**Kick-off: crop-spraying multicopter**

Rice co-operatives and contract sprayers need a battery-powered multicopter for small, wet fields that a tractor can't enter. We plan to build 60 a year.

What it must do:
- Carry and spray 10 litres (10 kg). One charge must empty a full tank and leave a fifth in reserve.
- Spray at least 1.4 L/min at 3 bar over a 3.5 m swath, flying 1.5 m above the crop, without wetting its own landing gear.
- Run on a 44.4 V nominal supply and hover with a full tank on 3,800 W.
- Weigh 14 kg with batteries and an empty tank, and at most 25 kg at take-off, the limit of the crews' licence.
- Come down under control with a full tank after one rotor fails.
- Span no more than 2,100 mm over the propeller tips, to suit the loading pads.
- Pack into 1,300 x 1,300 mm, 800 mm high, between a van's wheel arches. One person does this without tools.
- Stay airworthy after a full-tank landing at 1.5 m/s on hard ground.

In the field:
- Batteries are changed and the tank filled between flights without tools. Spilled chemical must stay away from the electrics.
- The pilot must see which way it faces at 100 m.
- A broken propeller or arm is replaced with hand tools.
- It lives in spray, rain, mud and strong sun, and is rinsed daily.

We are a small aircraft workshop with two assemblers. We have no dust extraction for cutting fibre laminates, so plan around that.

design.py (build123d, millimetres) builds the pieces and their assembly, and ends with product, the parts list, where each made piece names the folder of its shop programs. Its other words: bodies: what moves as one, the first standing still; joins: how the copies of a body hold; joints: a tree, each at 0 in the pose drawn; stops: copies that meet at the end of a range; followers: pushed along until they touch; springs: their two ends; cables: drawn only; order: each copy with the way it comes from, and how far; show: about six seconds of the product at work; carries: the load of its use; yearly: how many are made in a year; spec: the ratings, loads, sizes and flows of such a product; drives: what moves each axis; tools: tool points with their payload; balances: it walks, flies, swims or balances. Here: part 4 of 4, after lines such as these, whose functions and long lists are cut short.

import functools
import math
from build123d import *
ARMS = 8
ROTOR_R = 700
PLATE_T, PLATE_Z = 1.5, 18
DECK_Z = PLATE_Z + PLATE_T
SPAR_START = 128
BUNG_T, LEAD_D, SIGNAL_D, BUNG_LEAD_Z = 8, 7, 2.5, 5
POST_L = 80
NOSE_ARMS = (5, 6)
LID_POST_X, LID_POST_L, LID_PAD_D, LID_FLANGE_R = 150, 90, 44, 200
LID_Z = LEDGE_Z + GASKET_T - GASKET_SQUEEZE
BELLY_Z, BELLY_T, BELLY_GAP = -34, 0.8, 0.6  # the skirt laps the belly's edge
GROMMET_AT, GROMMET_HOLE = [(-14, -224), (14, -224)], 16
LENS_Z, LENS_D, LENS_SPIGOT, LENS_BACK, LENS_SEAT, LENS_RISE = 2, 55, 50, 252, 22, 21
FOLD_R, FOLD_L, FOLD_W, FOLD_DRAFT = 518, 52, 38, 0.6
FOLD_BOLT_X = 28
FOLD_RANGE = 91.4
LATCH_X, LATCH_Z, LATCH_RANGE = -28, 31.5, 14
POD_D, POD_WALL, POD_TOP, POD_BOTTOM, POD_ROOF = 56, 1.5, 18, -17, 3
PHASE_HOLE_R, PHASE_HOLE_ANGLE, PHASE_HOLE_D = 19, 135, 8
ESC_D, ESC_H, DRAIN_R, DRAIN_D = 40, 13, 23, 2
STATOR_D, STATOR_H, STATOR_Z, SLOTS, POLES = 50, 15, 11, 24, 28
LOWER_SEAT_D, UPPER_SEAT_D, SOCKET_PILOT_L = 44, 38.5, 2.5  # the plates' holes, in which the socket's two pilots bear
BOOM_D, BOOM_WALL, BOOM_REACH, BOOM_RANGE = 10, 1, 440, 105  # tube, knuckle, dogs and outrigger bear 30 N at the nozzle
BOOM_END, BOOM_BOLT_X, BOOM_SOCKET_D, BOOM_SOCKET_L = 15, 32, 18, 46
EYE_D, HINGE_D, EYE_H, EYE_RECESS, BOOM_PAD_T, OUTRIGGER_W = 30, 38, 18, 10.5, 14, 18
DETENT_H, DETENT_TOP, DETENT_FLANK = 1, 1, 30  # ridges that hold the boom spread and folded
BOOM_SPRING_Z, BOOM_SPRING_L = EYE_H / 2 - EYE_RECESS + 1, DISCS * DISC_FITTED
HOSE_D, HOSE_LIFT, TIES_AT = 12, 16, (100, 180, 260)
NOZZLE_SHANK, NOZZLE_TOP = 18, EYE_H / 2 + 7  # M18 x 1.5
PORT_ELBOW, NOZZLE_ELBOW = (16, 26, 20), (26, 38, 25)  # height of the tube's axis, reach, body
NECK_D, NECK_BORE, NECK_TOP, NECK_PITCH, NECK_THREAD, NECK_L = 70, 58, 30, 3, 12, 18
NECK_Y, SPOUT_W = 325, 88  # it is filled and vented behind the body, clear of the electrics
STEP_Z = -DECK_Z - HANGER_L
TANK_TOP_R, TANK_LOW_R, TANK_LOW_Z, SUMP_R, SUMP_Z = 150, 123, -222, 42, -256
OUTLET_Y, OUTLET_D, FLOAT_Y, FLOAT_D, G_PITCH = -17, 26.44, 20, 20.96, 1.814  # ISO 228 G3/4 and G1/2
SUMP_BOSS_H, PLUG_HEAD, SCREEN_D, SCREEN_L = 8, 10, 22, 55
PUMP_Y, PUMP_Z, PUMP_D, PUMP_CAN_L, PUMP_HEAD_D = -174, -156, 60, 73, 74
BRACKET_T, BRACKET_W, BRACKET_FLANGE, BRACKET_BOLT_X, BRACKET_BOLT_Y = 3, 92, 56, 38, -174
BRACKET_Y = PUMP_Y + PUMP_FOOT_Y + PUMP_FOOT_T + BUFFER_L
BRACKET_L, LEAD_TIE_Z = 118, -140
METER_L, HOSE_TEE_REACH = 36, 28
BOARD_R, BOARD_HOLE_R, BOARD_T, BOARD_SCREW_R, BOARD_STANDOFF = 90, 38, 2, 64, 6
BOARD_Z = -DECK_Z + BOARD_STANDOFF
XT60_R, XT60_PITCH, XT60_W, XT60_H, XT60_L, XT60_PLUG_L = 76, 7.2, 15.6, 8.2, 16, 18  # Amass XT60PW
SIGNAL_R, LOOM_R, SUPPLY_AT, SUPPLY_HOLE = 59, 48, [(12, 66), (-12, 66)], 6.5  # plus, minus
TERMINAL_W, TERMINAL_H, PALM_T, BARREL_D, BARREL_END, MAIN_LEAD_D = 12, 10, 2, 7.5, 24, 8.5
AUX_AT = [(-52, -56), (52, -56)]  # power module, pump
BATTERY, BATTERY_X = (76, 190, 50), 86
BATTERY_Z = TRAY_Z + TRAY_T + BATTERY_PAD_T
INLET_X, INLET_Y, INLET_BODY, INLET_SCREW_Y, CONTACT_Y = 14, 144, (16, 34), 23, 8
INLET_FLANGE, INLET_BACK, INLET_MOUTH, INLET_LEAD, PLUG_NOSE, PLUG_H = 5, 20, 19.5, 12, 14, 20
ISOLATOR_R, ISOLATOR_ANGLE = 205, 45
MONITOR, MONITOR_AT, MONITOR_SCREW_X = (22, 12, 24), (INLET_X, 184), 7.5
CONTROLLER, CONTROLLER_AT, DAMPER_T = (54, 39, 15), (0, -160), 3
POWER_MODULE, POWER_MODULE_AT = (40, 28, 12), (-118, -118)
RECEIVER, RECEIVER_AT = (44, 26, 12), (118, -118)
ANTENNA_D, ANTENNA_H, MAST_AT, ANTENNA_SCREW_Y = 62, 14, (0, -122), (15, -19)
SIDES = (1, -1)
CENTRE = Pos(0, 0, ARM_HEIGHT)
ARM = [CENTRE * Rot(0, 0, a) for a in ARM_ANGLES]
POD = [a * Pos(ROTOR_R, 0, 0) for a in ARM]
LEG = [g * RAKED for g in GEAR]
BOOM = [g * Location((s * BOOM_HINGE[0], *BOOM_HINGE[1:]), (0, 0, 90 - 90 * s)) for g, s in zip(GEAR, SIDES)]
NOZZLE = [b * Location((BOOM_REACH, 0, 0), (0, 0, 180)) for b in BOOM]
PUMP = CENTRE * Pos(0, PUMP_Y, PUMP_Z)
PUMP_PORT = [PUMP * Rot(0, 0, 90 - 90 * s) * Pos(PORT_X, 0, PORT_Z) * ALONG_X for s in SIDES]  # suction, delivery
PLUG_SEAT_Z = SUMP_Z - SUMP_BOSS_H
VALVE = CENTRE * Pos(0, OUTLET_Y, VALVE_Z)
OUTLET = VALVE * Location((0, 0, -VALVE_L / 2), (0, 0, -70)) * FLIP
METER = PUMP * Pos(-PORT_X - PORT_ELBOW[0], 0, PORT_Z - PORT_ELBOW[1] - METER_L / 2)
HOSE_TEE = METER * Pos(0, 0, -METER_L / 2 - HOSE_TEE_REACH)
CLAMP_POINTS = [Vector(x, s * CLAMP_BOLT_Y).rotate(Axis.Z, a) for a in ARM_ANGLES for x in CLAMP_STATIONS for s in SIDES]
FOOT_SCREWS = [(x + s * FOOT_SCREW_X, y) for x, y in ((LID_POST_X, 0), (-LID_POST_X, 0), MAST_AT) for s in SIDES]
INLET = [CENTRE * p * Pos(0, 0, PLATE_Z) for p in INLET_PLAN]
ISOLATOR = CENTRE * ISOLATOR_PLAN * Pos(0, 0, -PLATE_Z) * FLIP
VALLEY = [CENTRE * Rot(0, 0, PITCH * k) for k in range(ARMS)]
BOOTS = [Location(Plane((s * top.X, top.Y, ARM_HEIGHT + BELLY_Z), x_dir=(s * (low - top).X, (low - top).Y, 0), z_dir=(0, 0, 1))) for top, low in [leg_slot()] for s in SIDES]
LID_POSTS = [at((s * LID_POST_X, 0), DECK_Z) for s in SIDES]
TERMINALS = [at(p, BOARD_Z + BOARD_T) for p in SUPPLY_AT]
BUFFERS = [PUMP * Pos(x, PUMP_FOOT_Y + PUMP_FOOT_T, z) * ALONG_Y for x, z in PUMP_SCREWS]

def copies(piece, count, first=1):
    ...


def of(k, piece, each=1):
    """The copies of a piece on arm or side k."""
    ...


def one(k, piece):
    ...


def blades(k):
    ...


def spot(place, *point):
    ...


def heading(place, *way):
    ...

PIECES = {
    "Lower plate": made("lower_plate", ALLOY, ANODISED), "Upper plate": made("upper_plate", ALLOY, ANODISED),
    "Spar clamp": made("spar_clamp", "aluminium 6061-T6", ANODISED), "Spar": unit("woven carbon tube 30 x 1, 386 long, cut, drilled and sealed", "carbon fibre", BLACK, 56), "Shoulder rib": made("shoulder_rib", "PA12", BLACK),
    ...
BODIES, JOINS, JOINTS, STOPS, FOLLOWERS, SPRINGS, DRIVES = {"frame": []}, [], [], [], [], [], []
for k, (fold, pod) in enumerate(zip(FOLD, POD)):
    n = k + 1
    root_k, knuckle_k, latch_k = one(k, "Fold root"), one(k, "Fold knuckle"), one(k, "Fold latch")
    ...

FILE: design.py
for k, (boom, s, hand) in enumerate(zip(BOOM, SIDES, ("Right", "Left"))):
    name = f"{hand.lower()} boom"
    hinge_pair = [one(k, "Boom knuckle"), f"{hand} boom bracket-1"]
    BODIES[name] = [one(k, "Boom knuckle"), one(k, "Boom washer"), one(k, "Boom tube"), *of(k, "Boom bolt", 2), *of(k, "Boom nut", 2), *of(k, "Hose tie", len(TIES_AT)),
                    one(k, "Nozzle holder"), one(k, "Nozzle body"), one(k, "Nozzle cap"), one(k, "Nozzle nut"), one(k, "Nozzle elbow")]
    # The knuckle climbs the ridges against its disc springs: 3.3 to 4.8 N m, or 8 to 11 N at the nozzle, against 0.3 N m in flight
    JOINTS.append({"name": name, "type": "turn-slide", "on": "frame", "moves": name, "at": spot(boom), "axis": heading(boom, 0, 0, 1),
                   "range": {"turn": sorted((0, s * BOOM_RANGE)), "slide": [0, DETENT_H + 0.1]}, "holds_by": hinge_pair})
    FOLLOWERS.append({"joint": f"{name}.slide", "between": hinge_pair, "toward": -1})
    SPRINGS.append({"copy": one(k, "Boom spring"), "from": [name, spot(boom, 0, 0, BOOM_SPRING_Z)], "to": ["frame", spot(boom, 0, 0, BOOM_SPRING_Z + BOOM_SPRING_L)]})
    STOPS += [{"joint": f"{name}.turn", "at": end, "between": hinge_pair} for end in (0, s * BOOM_RANGE)]
    JOINS += [*([piece, one(k, "Leg"), "glue"] for piece in (one(k, "Skid tee"), f"{hand} boom bracket-1")), [one(k, "Skid tee"), one(k, "Skid"), "glue"],
              [one(k, "Leg clamp"), f"{hand} leg socket-1", "clamp"], *([b, "Belly sheet-1", "glue"] for b in of(k, "Leg boot", 2)), [f"{hand} seam strip-1", "Body shell-1", "glue"],
              [one(k, "Lid washer"), one(k, "Lid post"), "glue"], [one(k, "Lid insert"), one(k, "Lid post"), "press"], [one(k, "Supply terminal"), "Distribution board-1", "solder"]]
    JOINS += [*([t, one(k, "Boom tube"), "tie"] for t in of(k, "Hose tie", len(TIES_AT))), *([c, one(k, "Skid"), "press"] for c in of(k, "Skid cap", 2)),
              *([p, one(k, "Battery tray"), "glue"] for p in (one(k, "Battery pad"), *of(k, "Tray liner", 6))),
              *([t, one(k, piece), "tie"] for t in of(k, "Battery strap", 2) for piece in ("Battery", "Battery tray")),
              [one(k, "Battery plug"), one(k, "Battery inlet"), "press"]]  # the plug's sprung contacts hold it
    BODIES[f"catch {k + 1}"] = [one(k, "Lid catch")]
    JOINTS.append({"name": f"catch {k + 1}", "type": "hinge", "on": "frame", "moves": f"catch {k + 1}", "at": spot(LID_POSTS[k], 0, 0, LID_POST_L), "axis": [0, 0, 1],
                   "holds_by": [one(k, "Lid catch"), "Dome lid-1"]})
BODIES.update({"pump shaft": ["Pump rotor-1"], "lid": ["Dome lid-1"], "cap": ["Tank cap-1", "Cap seal-1"], "valve": ["Valve handle-1"]})
JOINTS += [
    {"name": "pump", "type": "hinge", "on": "frame", "moves": "pump shaft", "at": spot(PUMP), "axis": [0, 0, 1]},
    {"name": "lid", "type": "slide", "on": "frame", "moves": "lid", "at": spot(CENTRE, 0, 0, LID_Z), "axis": [0, 0, 1], "range": [0, 120], "loose": True,
     "after": {"catch 1": 90, "catch 2": 90}},
    {"name": "cap", "type": "screw", "on": "frame", "moves": "cap", "at": spot(CENTRE, 0, NECK_Y, NECK_TOP), "axis": [0, 0, 1], "pitch": NECK_PITCH, "range": [0, 1530], "comes_out": True},
    {"name": "valve", "type": "hinge", "on": "frame", "moves": "valve", "at": spot(VALVE), "axis": [-1, 0, 0], "range": [0, 90], "holds_by": ["Valve handle-1", "Valve body-1"]},
]
DRIVES.append({"joint": "pump", "by": ["Pump motor-1", "Pump rotor-1"], "rated": 0.15, "peak": 0.3, "speed": 18000})
JOINS += [
    *([c, "Lower plate-1", "press"] for c in (*copies("Board standoff", 4), *copies("Clamp nut", len(CLAMP_POINTS)))),
    *([c, "Upper plate-1", "press"] for c in (*copies("Tray standoff", 6), *copies("Deck nut", len(FOOT_SCREWS)))),
    ["Isolator key-1", "Isolator socket-1", "press"],  # the key's sprung contacts hold it
    ["Lead tie-1", "Pump bracket-1", "tie"], ["Lid gasket-1", "Body shell-1", "glue"], ["Nose lens-1", "Nose panel-1", "glue"], ["Lamp-1", "Nose lens-1", "glue"],
    *([c, "Tank-1", "weld"] for c in ("Filler neck-1", "Outlet boss-1", "Float boss-1")), ["Tank pad-1", "Lower plate-1", "glue"],
    *([g, "Belly sheet-1", "snap"] for g in copies("Grommet", 2)),
    ["Pump driver-1", "Pump motor-1", "press"], ["Pump diaphragm-1", "Pump head-1", "press"],  # the pump's own screws hold both
    ["Flow meter-1", "Port elbow-3", "press"], ["Hose tee-1", "Flow meter-1", "press"],  # push-in collets that bite on the stems, and let go when their rings are pressed
    ["Controller damper-1", "Upper plate-1", "glue"], ["Flight controller-1", "Controller damper-1", "glue"],
    ["Power module-1", "Upper plate-1", "glue"], ["Receiver-1", "Upper plate-1", "glue"],  # all four by double-sided tape
]


def put(names, way=None, travel=0):
    return {"put": [names] if isinstance(names, str) else names, **({"from": list(way), "travel": travel} if way else {})}


def group(name, way, travel, *steps):
    return [{"group": name, "steps": list(steps)}, put(f"@{name}", way, travel)]


ABOVE, BELOW, FRONT, REAR = (0, 0, 1), (0, 0, -1), (0, -1, 0), (0, 1, 0)


def spar_steps(k):
    out, left, right = (heading(ARM[k], *w) for w in ((1, 0, 0), (0, 1, 0), (0, -1, 0)))
    return group(f"spar {k + 1}", out, 110, put(one(k, "Spar")), put(one(k, "Shoulder rib"), out, 150), put(one(k, "Rib rivet"), ABOVE, 25), put(one(k, "Fold root"), out, 60),
                 put(one(k, "Fold bolt"), left, 50), put(one(k, "Fold nut"), right, 12))


def propeller_steps(k):
    washers = of(k, "Blade washer", 4)
    bushed = [step for blade, bush_copy in zip(blades(k), of(k, "Blade bush", 2)) for step in group(f"bushed {blade}", ABOVE, 20, put(blade), put(bush_copy, ABOVE, 10))]
    return group(f"propeller {k + 1}", ABOVE, 15, put(one(k, "Propeller hub")), put(washers[:2], ABOVE, 15), *bushed, put(washers[2:], ABOVE, 10),
                 put(one(k, "Hub link"), ABOVE, 10), put(of(k, "Blade spring", 2), ABOVE, 10), put(of(k, "Blade screw", 2), ABOVE, 25), put(of(k, "Blade nut", 2), BELOW, 12))


def arm_steps(k):
    out, inward, left, right = (heading(ARM[k], *w) for w in ((1, 0, 0), (-1, 0, 0), (0, 1, 0), (0, -1, 0)))
    motor = [one(k, "Motor base"), one(k, "Motor stator"), *of(k, "Motor bearing", 2), one(k, "Motor bell")]
    bushes = of(k, "Fold bush", 2)
    return [*group(f"outer arm {k + 1}", out, 40, put(one(k, "Motor mount")), put(motor, ABOVE, 15), put(of(k, "Motor screw", 4), BELOW, 45),
                   *group(f"controller {k + 1}", BELOW, 25, put(one(k, "Pod cover")), put(one(k, "Speed controller"), ABOVE, 10)), put(of(k, "Cover screw", 3), BELOW, 12),
                   put(one(k, "Arm tube"), inward, 45), put(one(k, "Mount rivet"), ABOVE, 25), put(of(k, "Pinch screw", 2), ABOVE, 25), put(one(k, "Fold knuckle"), inward, 55),
                   put(bushes[0], left, 15), put(bushes[1], right, 15), put(one(ARMS + k, "Fold bolt"), left, 50), put(one(ARMS + k, "Fold nut"), right, 12)),
            put(one(k, "Fold pin"), left, 50), put(of(k, "Fold clip", 2), out, 12), put(one(k, "Latch spring"), ABOVE, 30), put(one(k, "Fold latch"), ABOVE, 40),
            put(one(k, "Latch pin"), left, 55), put(of(k, "Latch clip", 2), out, 12),
            {"put": [one(k, "Motor plug")], "path": [[9 * v for v in out], [0, 0, 60]]}, {"put": [one(k, "Lead bung")], "path": [[-21 * v for v in out], [0, 0, 60]]}]


def gear_steps(k, hand):
    up, down, right, left = (heading(LEG[k], *w) for w in ((0, 0, 1), (0, 0, -1), (1, 0, 0), (-1, 0, 0)))
    bolts, nuts, washers, caps = of(k, "Leg bolt", 3), of(k, "Leg nut", 3), of(k, "Leg washer", 6), of(k, "Skid cap", 2)

    def bolted(bolt, nut, pair):
        return [put(pair[0], right, 12), put(bolt, right, 55), put(pair[1], left, 12), put(nut, left, 15)]
    return [put(one(k, "Leg clamp"), down, 25),
            *group(f"{hand.lower()} leg", down, 160, put(one(k, "Skid")), put(one(k, "Skid tee"), REAR, 380), *bolted(one(k, "Skid bolt"), one(k, "Skid nut"), of(k, "Skid washer", 2)),
                   put(caps[0], REAR, 40), put(caps[1], FRONT, 40), put(one(k, "Leg"), up, 65), *bolted(bolts[0], nuts[0], washers[:2]),
                   put(f"{hand} boom bracket-1", up, 280), *bolted(bolts[1], nuts[1], washers[2:4])),
            *bolted(bolts[2], nuts[2], washers[4:])]


def boom_steps(k, hand):
    up, down, out, inward, left, right = (heading(BOOM[k], *w) for w in ((0, 0, 1), (0, 0, -1), (1, 0, 0), (-1, 0, 0), (0, 1, 0), (0, -1, 0)))
    bolts, nuts = of(k, "Boom bolt", 2), of(k, "Boom nut", 2)
    return [*group(f"{hand.lower()} sprayer", up, 20, put(one(k, "Boom tube")), put(one(k, "Boom knuckle"), inward, 40), put(one(k, "Nozzle holder"), out, 40),
                   put(bolts[0], left, 30), put(nuts[0], right, 12), put(bolts[1], right, 30), put(nuts[1], left, 12), put([one(k, "Nozzle body"), one(k, "Nozzle cap")], down, 25),
                   put(one(k, "Nozzle nut"), up, 12), put(one(k, "Nozzle elbow"), up, 15), {"put": of(k, "Hose tie", len(TIES_AT)), "in_place": "tied"}),
            put(one(k, "Boom washer"), up, 25), put(one(k, "Boom spring"), up, 25), put(one(k, "Boom pivot"), up, 45),
            put(one(k, "Boom pivot washer"), down, 12), put(one(k, "Boom pivot nut"), down, 12)]


RAILS = copies("Rim rail", ARMS)
NOSE_RAIL = RAILS[NOSE_ARMS[1]]
ORDER = [
    put("Lower plate-1"), put([*copies("Board standoff", 4), *copies("Clamp nut", len(CLAMP_POINTS))], BELOW, 12), put(copies("Hanger stud", ARMS), ABOVE, 15),
    put("Isolator socket-1", ABOVE, 25), put(copies("Inlet screw", 2, 5), BELOW, 12), put(copies("Tank hanger", ARMS), BELOW, 10),
    *group("board", ABOVE, 20, put("Distribution board-1"), put([*copies("Motor socket", ARMS), *copies("Supply terminal", 2)], ABOVE, 12)), put(copies("Board screw", 4), ABOVE, 20),
    put(copies("Spar clamp", 2 * ARMS), ABOVE, 10),
    *({"put": [f"{hand} leg socket-1"], "path": [[0, 0, SOCKET_PILOT_L], [150 * v for v in heading(place, 0, 0, 1)]]} for hand, place in zip(("Right", "Left"), LEG)),
    put(copies("Socket sleeve", 8), ABOVE, 40),
    *group("deck", ABOVE, 40, put("Upper plate-1"), put([*copies("Tray standoff", 6), *copies("Deck nut", len(FOOT_SCREWS)), *copies("Post stud", ARMS)], BELOW, 12),
           put([*copies("Battery inlet", 2), "Battery monitor-1"], BELOW, 25), put([*copies("Inlet screw", 4), *copies("Monitor screw", 2)], ABOVE, 30)),
    put([*copies("Clamp bolt", len(CLAMP_POINTS)), *copies("Socket bolt", 8)], ABOVE, 50),  # the clamps' bolts stay slack until the spars are in
    *({"put": copies("Socket nut", 8)[first::2], "path": [[0, 0, -12], [0, s * 24, 0], [0, 0, -100]]} for first, s in enumerate(SIDES)),
    put(copies("Supply lug", 2), ABOVE, 30), put(copies("Terminal screw", 2), ABOVE, 30),
    *(step for k in range(ARMS) for step in spar_steps(k)), put(copies("Spar screw", ARMS), ABOVE, 12), put(copies("Ledge post", ARMS), ABOVE, 10), put("Tank pad-1", BELOW, 110),
    *group("belly", BELOW, 100, put("Belly sheet-1"), put(copies("Grommet", 2), BELOW, 10)), put(copies("Belly screw", ARMS), BELOW, 15),
    *(put(boot_copy, heading(place, 0, s, 0), 30) for k, place in enumerate(BOOTS) for boot_copy, s in zip(of(k, "Leg boot", 2), SIDES)),
    *group("tank", BELOW, 200, put("Tank-1"), put("Filler neck-1", ABOVE, 15), put(["Outlet boss-1", "Float boss-1"], BELOW, 10),
           *group("outlet", BELOW, 80, put("Outlet strainer-1"), put("Outlet seal-1", ABOVE, 75)), *group("float", BELOW, 100, put("Float switch-1"), put("Float seal-1", ABOVE, 55)),
           put(["Valve body-1", "Valve handle-1"], BELOW, 15), put("Port elbow-1", BELOW, 15)),
    *group("cradle", BELOW, 250, put("Pump bracket-1"), put("Tank ring-1", ABOVE, 10), put(copies("Bracket bolt", 2), BELOW, 15), put(copies("Bracket nut", 2), ABOVE, 12),
           *(put([one(k, "Pump buffer"), *of(k, "Buffer stud", 2)], FRONT, 15) for k in range(len(BUFFERS))), put(copies("Buffer nut", 4), REAR, 12)),
    put(copies("Ring screw", ARMS), BELOW, 15), {"put": ["Lead tie-1"], "in_place": "tied"},
    *group("pump", FRONT, 80, put(["Pump head-1", "Pump motor-1", "Pump driver-1", "Pump rotor-1", "Pump diaphragm-1"]), put("Port elbow-2", (1, 0, 0), 15),
           put("Port elbow-3", (-1, 0, 0), 15), put("Flow meter-1", BELOW, 25), put("Hose tee-1", BELOW, 25)), put(copies("Pump nut", 4), FRONT, 12),
    *(step for k, hand in enumerate(("Right", "Left")) for step in (*gear_steps(k, hand), *boom_steps(k, hand))),
    *(step for k in range(ARMS) for step in arm_steps(k)),
    put(["Controller damper-1", "Power module-1", "Receiver-1"], ABOVE, 20), put("Flight controller-1", ABOVE, 20),
    put([*copies("Lid post", 2), "Antenna mast-1"], ABOVE, 10), put([*copies("Lid post screw", 4), *copies("Mast screw", 2)], ABOVE, 15),
    put([*copies("Lid insert", 2), "Satellite antenna-1"], ABOVE, 15), put([*copies("Lid washer", 2), *copies("Antenna screw", 2)], ABOVE, 25),
    put(copies("Battery tray", 2), ABOVE, 100), put(copies("Tray screw", 6), ABOVE, 20), put([*copies("Battery pad", 2), *copies("Tray liner", 12)], ABOVE, 100),
    *group("shell", ABOVE, 180, put("Body shell-1"), put(["Right seam strip-1", "Left seam strip-1"], BELOW, 150), put([c for c in RAILS if c != NOSE_RAIL], BELOW, 20)),
    *group("nose", ABOVE, 180, put("Nose panel-1"), put(NOSE_RAIL, BELOW, 20), *group("light", FRONT, 40, put("Nose lens-1"), put("Lamp-1", REAR, 25))),
    put([*copies("Shell screw", ARMS), *copies("Ledge screw", ARMS)], ABOVE, 15), put("Lid gasket-1", ABOVE, 20),
    *({"put": of(k, "Rail screw", 2), "path": [[0, 0, -15], [120 * v for v in heading(valley, 1, 0, 0)]]} for k, valley in enumerate(VALLEY)),
    put(copies("Battery", 2), ABOVE, 90), {"put": copies("Battery strap", 4), "in_place": "tied"}, put(copies("Battery plug", 2), ABOVE, 110),
    put("Fill basket-1", ABOVE, 80), put(["Tank cap-1", "Cap seal-1"], ABOVE, 25), put("Dome lid-1", ABOVE, 40), put(copies("Lid catch", 2), ABOVE, 20),
    put(copies("Lid screw", 2), ABOVE, 25),
    *(step for k in range(ARMS) for step in propeller_steps(k)), put(copies("Hub screw", 4 * ARMS), ABOVE, 25), put("Isolator key-1", BELOW, 25),
]


def run(place, *points, body="frame"):
    """Points of a cable: x, y, z and the way it runs there."""
    return [[body, spot(place, *p[:3]), heading(place, *p[3:])] for p in points]


def cable(d, finish, *stretches):
    return {"d": d, "finish": finish, "through": [point for stretch in stretches for point in stretch]}


#   Board minus, left pack's minus; left pack's plus, isolator key, right pack's minus; right pack's plus, board plus. Both leads are screwed to the board by their lugs.
#   The isolator key under the belly is the stop: it goes in last, with the lid shut, and pulling it cuts every drive. In flight the receiver stops the motors through the
#   flight controller. No fuse lies in the flight supply, since it would drop the aircraft; the monitor reports current and each pack's cells, and the controller
#   limits thrust or returns.
# Each rotor: board socket, XT60 plug, a sleeved 14 AWG pair (30 A) to its speed controller, three phase leads to the motor; a signal pair from the board's
#   header, which one loom joins to the flight controller. No brakes or encoders.
# Pump: 44.4 V, 1.5 A, from the board's fused outlet to its own driver; its speed signal comes from the flight controller.
# 5 V, 3 A: board's second fused outlet, power module, flight controller; from there receiver, satellite antenna, battery monitor, lamp, flow meter and float switch.
# Liquid: 50 mesh sump strainer, shut-off valve, suction hose, pump, flow meter, tee, two hoses, drip-stop valves, tip strainers, fan tips; 1.6 L/min at 3 bar.
#   The tank is drained by the valve, with the suction hose pulled out of its elbow.
# The three hoses are polyurethane tube 12 x 8, held by the fittings' collets, and are listed with the cables
# The small leads end in keyed plugs (XT30, JST), which are left out, as are the packs' balance leads
LEAD, HOSE, RED = "black rubber", "#8a5a34 plastic", "red rubber"
BOARD_TOP, PLUG_Z, LEAD_Z = BOARD_Z + BOARD_T, BOARD_Z + BOARD_T + XT60_H / 2, 6.5
CONTROLLER_Z = DECK_Z + DAMPER_T + CONTROLLER[2] / 2
CONTROLLER_FRONT, CONTROLLER_BACK, CONTROLLER_SIDE = CONTROLLER_AT[1] - CONTROLLER[1] / 2, CONTROLLER_AT[1] + CONTROLLER[1] / 2, CONTROLLER[0] / 2
SLACK = [(SPAR_START + 40 * i, 8 * (-1) ** i if i else 0, -BUNG_LEAD_Z, 1, 0, 0) for i in range(9)]  # the leads snake in the spar, and pay out 25 as the arm folds
CABLES = []
for k in range(ARMS):
    arm, pod, name = ARM[k], POD[k], f"arm {k + 1}"
    CABLES += [
        cable(LEAD_D, LEAD, run(arm, (XT60_R + XT60_L / 2 + XT60_PLUG_L, 0, PLUG_Z, 1, 0, 0), *SLACK, (FOLD_R - FOLD_BOLT_X, 0, -LEAD_Z, 1, 0, 0)),
              run(arm, (FOLD_R + FOLD_BOLT_X, 0, -LEAD_Z, 1, 0, 0), (ROTOR_R - ESC_D / 2, 0, -LEAD_Z, 1, 0, 0), body=name)),
        cable(SIGNAL_D, "white rubber", run(arm, (SIGNAL_R, 0, BOARD_TOP + 6, 0, 0, 1), (SIGNAL_R + 14, 0, LEAD_Z, 1, 0, 0), *((x, -y, -z, *way) for x, y, z, *way in SLACK),
                                            (FOLD_R - FOLD_BOLT_X, 6, -4, 1, 0, 0)),
              run(arm, (FOLD_R + FOLD_BOLT_X, 6, -4, 1, 0, 0), (ROTOR_R - ESC_D / 2 + 1, 6, -5.5, 1, 0, 0), body=name)),
        cable(5, LEAD, run(pod * Rot(0, 0, PHASE_HOLE_ANGLE), (PHASE_HOLE_R - 3, 0, POD_BOTTOM + ESC_H, 0, 0, 1), (PHASE_HOLE_R, 0, POD_TOP - 4, 0, 0, 1),
                           (PHASE_HOLE_R, 0, POD_TOP + STATOR_Z - 3, 0, 0, 1), body=name)),
    ]
MAIN_Z, INLET_END, PLUG_TOP, PACK_LEAD_Z = PLATE_Z - INLET_LEAD, INLET_BODY[1] / 2, PLATE_Z + INLET_MOUTH + PLUG_H, BATTERY_Z + BATTERY[2] - 5
for inlet_place, terminal_place, s, finish, link_r in zip(INLET, TERMINALS, SIDES, (RED, LEAD), (243, 254)):
    x = s * INLET_X
    for pole, colour in zip(SIDES, (RED, LEAD)):  # on both packs plus leaves on the left
        y = spot(inlet_place, 0, -pole * CONTACT_Y, 0)[1]
        CABLES.append(cable(MAIN_LEAD_D, colour, run(CENTRE, (s * BATTERY_X - 6 * pole, BATTERY[1] / 2, PACK_LEAD_Z, 0, 1, 0), (3 * x, y, PACK_LEAD_Z + 8, -s, 0, 0),
                                                     (x, y, PLUG_TOP, 0, 0, -1))))
    CABLES.append(cable(MAIN_LEAD_D, finish, run(CENTRE, (x, INLET_Y - INLET_END, MAIN_Z, 0, -1, 0)), run(terminal_place, (0, BARREL_END, TERMINAL_H + BARREL_D / 2, 0, -1, 0))))
    CABLES.append(cable(MAIN_LEAD_D, "orange rubber", run(CENTRE, (x, INLET_Y + INLET_END, MAIN_Z, 0, 1, 0), (x, MONITOR_AT[1] + MONITOR[1], MAIN_Z, 0, 1, 0),
                                                          (x + 38, link_r - 10 - 2 * s, -9, 1, 0.1, -0.35)),
                        run(ARM[1], (link_r, 0, -22, 0, -1, 0)),
                        run(ISOLATOR, (link_r - ISOLATOR_R, -s * CONTACT_Y - 36, -8, 0, 1, -0.2), (INLET_BODY[0] / 2, -s * CONTACT_Y, -INLET_LEAD, -1, 0, 0))))
    CABLES.append(cable(SIGNAL_D, "white rubber", run(CENTRE, (x, INLET_Y, PLATE_Z - INLET_BACK, 0, 0, -1), (x / 2 + 7, INLET_Y + 20, -21, 0.25 * (1 - s), 1, 0),
                                                      (INLET_X + 4 * s, MONITOR_AT[1], PLATE_Z - MONITOR[2], 0, 0, 1))))

CABLES += [
    cable(6, "grey rubber", run(CENTRE, (0, -LOOM_R, BOARD_TOP + 9, 0, 0, 1), (10, -80, CONTROLLER_Z, 0.2, -1, 0), (16, CONTROLLER_BACK, CONTROLLER_Z, 0, -1, 0))),
    cable(3, "white rubber", run(CENTRE, (5, MONITOR_AT[1] - MONITOR[1] / 2, -2, 0, -1, 0), (0, INLET_Y + INLET_END, 0, 0, -1, 0), (0, INLET_Y - INLET_END, 3, 0, -1, 0.1),
                                 (0, 60, 14, 0, -1, 0.1), (-18, -80, CONTROLLER_Z, -0.1, -1, 0), (-21, CONTROLLER_BACK, CONTROLLER_Z, 0, -1, 0))),
    cable(4, RED, run(CENTRE, (*AUX_AT[0], BOARD_TOP + 12, 0, 0, 1), (-43, -76, 19, 0.3, -1, 0.35), (-42, -108, 27, -0.4, -1, 0), (-70, -124, 26, -1, 0, 0),
                      (POWER_MODULE_AT[0] + POWER_MODULE[0] / 2, POWER_MODULE_AT[1], 26, -1, 0, 0))),
    cable(3, LEAD, run(CENTRE, (POWER_MODULE_AT[0], POWER_MODULE_AT[1] - POWER_MODULE[1] / 2, 26, 0, -1, 0), (-90, -148, 28, 1, 0, 0),
                       (-CONTROLLER_SIDE, CONTROLLER_AT[1] + 10, CONTROLLER_Z, 1, 0, 0))),
    cable(3, LEAD, run(CENTRE, (RECEIVER_AT[0], RECEIVER_AT[1] - RECEIVER[1] / 2, 26, 0, -1, 0), (90, -148, 28, -1, 0, 0), (CONTROLLER_SIDE, CONTROLLER_AT[1] + 10, CONTROLLER_Z, -1, 0, 0))),
    cable(3, LEAD, run(CENTRE, (-12, MAST_AT[1], DECK_Z + POST_L, 0, 0, -1), (-12, MAST_AT[1], 50, 0, 0, -1), (-12, CONTROLLER_BACK, CONTROLLER_Z, 0, -1, 0))),
    cable(3, LEAD, run(CENTRE, (0, CONTROLLER_FRONT, CONTROLLER_Z, 0, -1, 0), (0, -205, 27, 0, -1, -0.4), (0, 4 - LENS_BACK, LENS_Z, 0, -1, 0))),
]
(left_x, grommet_y), (right_x, _) = GROMMET_AT
PUMP_TOP = PUMP_Z + PUMP_CAN_L + 5
TIED = [(-BRACKET_W / 2 - (SIGNAL_D + 0.3) * (i + 0.5), BRACKET_Y + BRACKET_T / 2, LEAD_TIE_Z, 0, 0, -1) for i in range(2)]
CABLES += [
    cable(4, RED, run(CENTRE, (*AUX_AT[1], BOARD_TOP + 12, 0, 0, 1), (42, -72, 17, -0.6, -1, 0), (10, -125, 4, 0, -1, 0), (right_x - 2, grommet_y + 25, -8, 0, -1, 0),
                      (right_x - 1.5, grommet_y, BELLY_Z + 4, 0, 0, -1), (right_x - 1.5, grommet_y, -58, 0, 0, -1), (8, PUMP_Y - PUMP_D / 2 + 1, PUMP_TOP, 0, 1, 0))),
    cable(2.5, LEAD, run(CENTRE, (right_x + 2, CONTROLLER_FRONT, CONTROLLER_Z, 0, -1, 0), (right_x + 2, grommet_y, 5, 0, 0, -1), (right_x + 2, grommet_y, -60, 0, 0, -1),
                         (14, PUMP_Y - PUMP_D / 2 + 3, PUMP_TOP, 0, 1, 0))),
    cable(2.5, LEAD, run(CENTRE, (left_x - 2, CONTROLLER_FRONT, CONTROLLER_Z, 0, -1, 0), (left_x - 2, grommet_y, 5, 0, 0, -1), (left_x - 2, grommet_y, -60, 0, 0, -1),
                         (-54, -180, -92, 0, 1, -0.6), TIED[1]), run(METER, (2, 24, 30, 0, 0, -1), (0, 15, 0, 0, -1, 0))),
    cable(2.5, LEAD, run(CENTRE, (left_x + 2, CONTROLLER_FRONT, CONTROLLER_Z, 0, -1, 0), (left_x + 2, grommet_y, 5, 0, 0, -1), (left_x + 2, grommet_y, -64, 0, 0, -1),
                         (-50, -180, -95, 0, 1, -0.6), TIED[0], (-46, -124, -232, 0, 0.4, -1), (-34, -20, -276, 0.2, 1, -0.3), (-12, FLOAT_Y, -288, 1, 0, 0),
                         (0, FLOAT_Y, PLUG_SEAT_Z - PLUG_HEAD, 0, 0, 1))),
    cable(HOSE_D, HOSE, run(OUTLET, (PORT_ELBOW[1], 0, PORT_ELBOW[0], 1, 0, 0)), run(CENTRE, (38, -122, -316, 0.33, -0.9, 0.25)),
          run(PUMP_PORT[0], (PORT_ELBOW[1], 0, PORT_ELBOW[0], -1, 0, 0))),
]
for boom, nozzle_place, s, name in zip(BOOM, NOZZLE, SIDES, ("right boom", "left boom")):
    lying = (BOOM_D + HOSE_D) / 2 + 0.5
    CABLES.append(cable(HOSE_D, HOSE, run(HOSE_TEE, (s * HOSE_TEE_REACH, 0, 0, s, 0, 0)), run(HOSE_TEE, (s * (HOSE_TEE_REACH + 52), 52, 3, 0, 1, 0.1)),
                        run(CENTRE, (s * 140, 35, -240, s * 0.1, 1, 0.6)),
                        run(boom, (-30, 0, HOSE_LIFT + 1, 1, 0, 0)), run(boom, (BOOM_END + 10, 0, HOSE_LIFT, 1, 0, 0), *((x, 0, lying, 1, 0, 0) for x in TIES_AT), body=name),
                        run(nozzle_place, (NOZZLE_ELBOW[1], 0, NOZZLE_TOP + NOZZLE_ELBOW[0], -1, 0, 0), body=name)))

ROTORS, LATCHES, FOLDS = ([f"{joint} {k + 1}" for k in range(ARMS)] for joint in ("rotor", "latch", "fold"))
product = {
    "name": "Crop spraying octocopter, 10 litres",
    "yearly": 60,
    "pieces": PIECES,
    "bodies": BODIES,
    "joins": JOINS,
    "joints": JOINTS,
    "stops": STOPS,
    "followers": FOLLOWERS,
    "springs": SPRINGS,
    "drives": DRIVES,
    "tools": [{"on": "Tank-1", "at": spot(CENTRE, 0, 0, (STEP_Z + TANK_LOW_Z) / 2), "payload_kg": 10}],
    "balances": True,  # it flies
    "cables": CABLES,
    "order": ORDER,
    "carries": [{"on": ["Tank-1"], "newtons": 100}],
    "show": [
        {"move": {**dict.fromkeys(ROTORS, 1440), "pump": 1440}, "seconds": 3, "steady": True},
        {"move": {**dict.fromkeys(LATCHES, LATCH_RANGE), "right boom.turn": BOOM_RANGE, "left boom.turn": -BOOM_RANGE}, "seconds": 0.8},
        {"move": dict.fromkeys(FOLDS, FOLD_RANGE), "seconds": 1},
        {"move": dict.fromkeys(FOLDS, 0), "seconds": 1},
        {"move": {**dict.fromkeys(LATCHES, 0), "right boom.turn": 0, "left boom.turn": 0}, "seconds": 0.8},
    ],
    "spec": {
        "grams": 14000,
        "volts": 44.4, "watts": 3800,
        "flows": [{"of": "water", "bar": 0, "in": spot(CENTRE, 0, 0, TANK_LOW_Z), "out": spot(OUTLET, PORT_ELBOW[1] - 2, 0, PORT_ELBOW[0]), "bore": 6,
                   "open": {"valve": 0}, "shut": {"valve": 90}},
                  {"of": "water", "bar": 3, "in": spot(PUMP_PORT[0], PORT_ELBOW[1] - 2, 0, PORT_ELBOW[0]), "out": spot(HOSE_TEE, HOSE_TEE_REACH - 2, 0, 0), "bore": 6},
                  *({"of": "water", "bar": 3, "in": spot(n, NOZZLE_ELBOW[1] - 2, 0, NOZZLE_TOP + NOZZLE_ELBOW[0]), "out": spot(n, 0, 0, -EYE_H / 2 - 64), "bore": 1} for n in NOZZLE)],
        "loads": [{"on": "Motor mount-1", "newtons": 60, "way": [0, 0, 1], "at": spot(POD[0], 0, 0, POD_TOP)}],  # one rotor's full thrust
    },
}
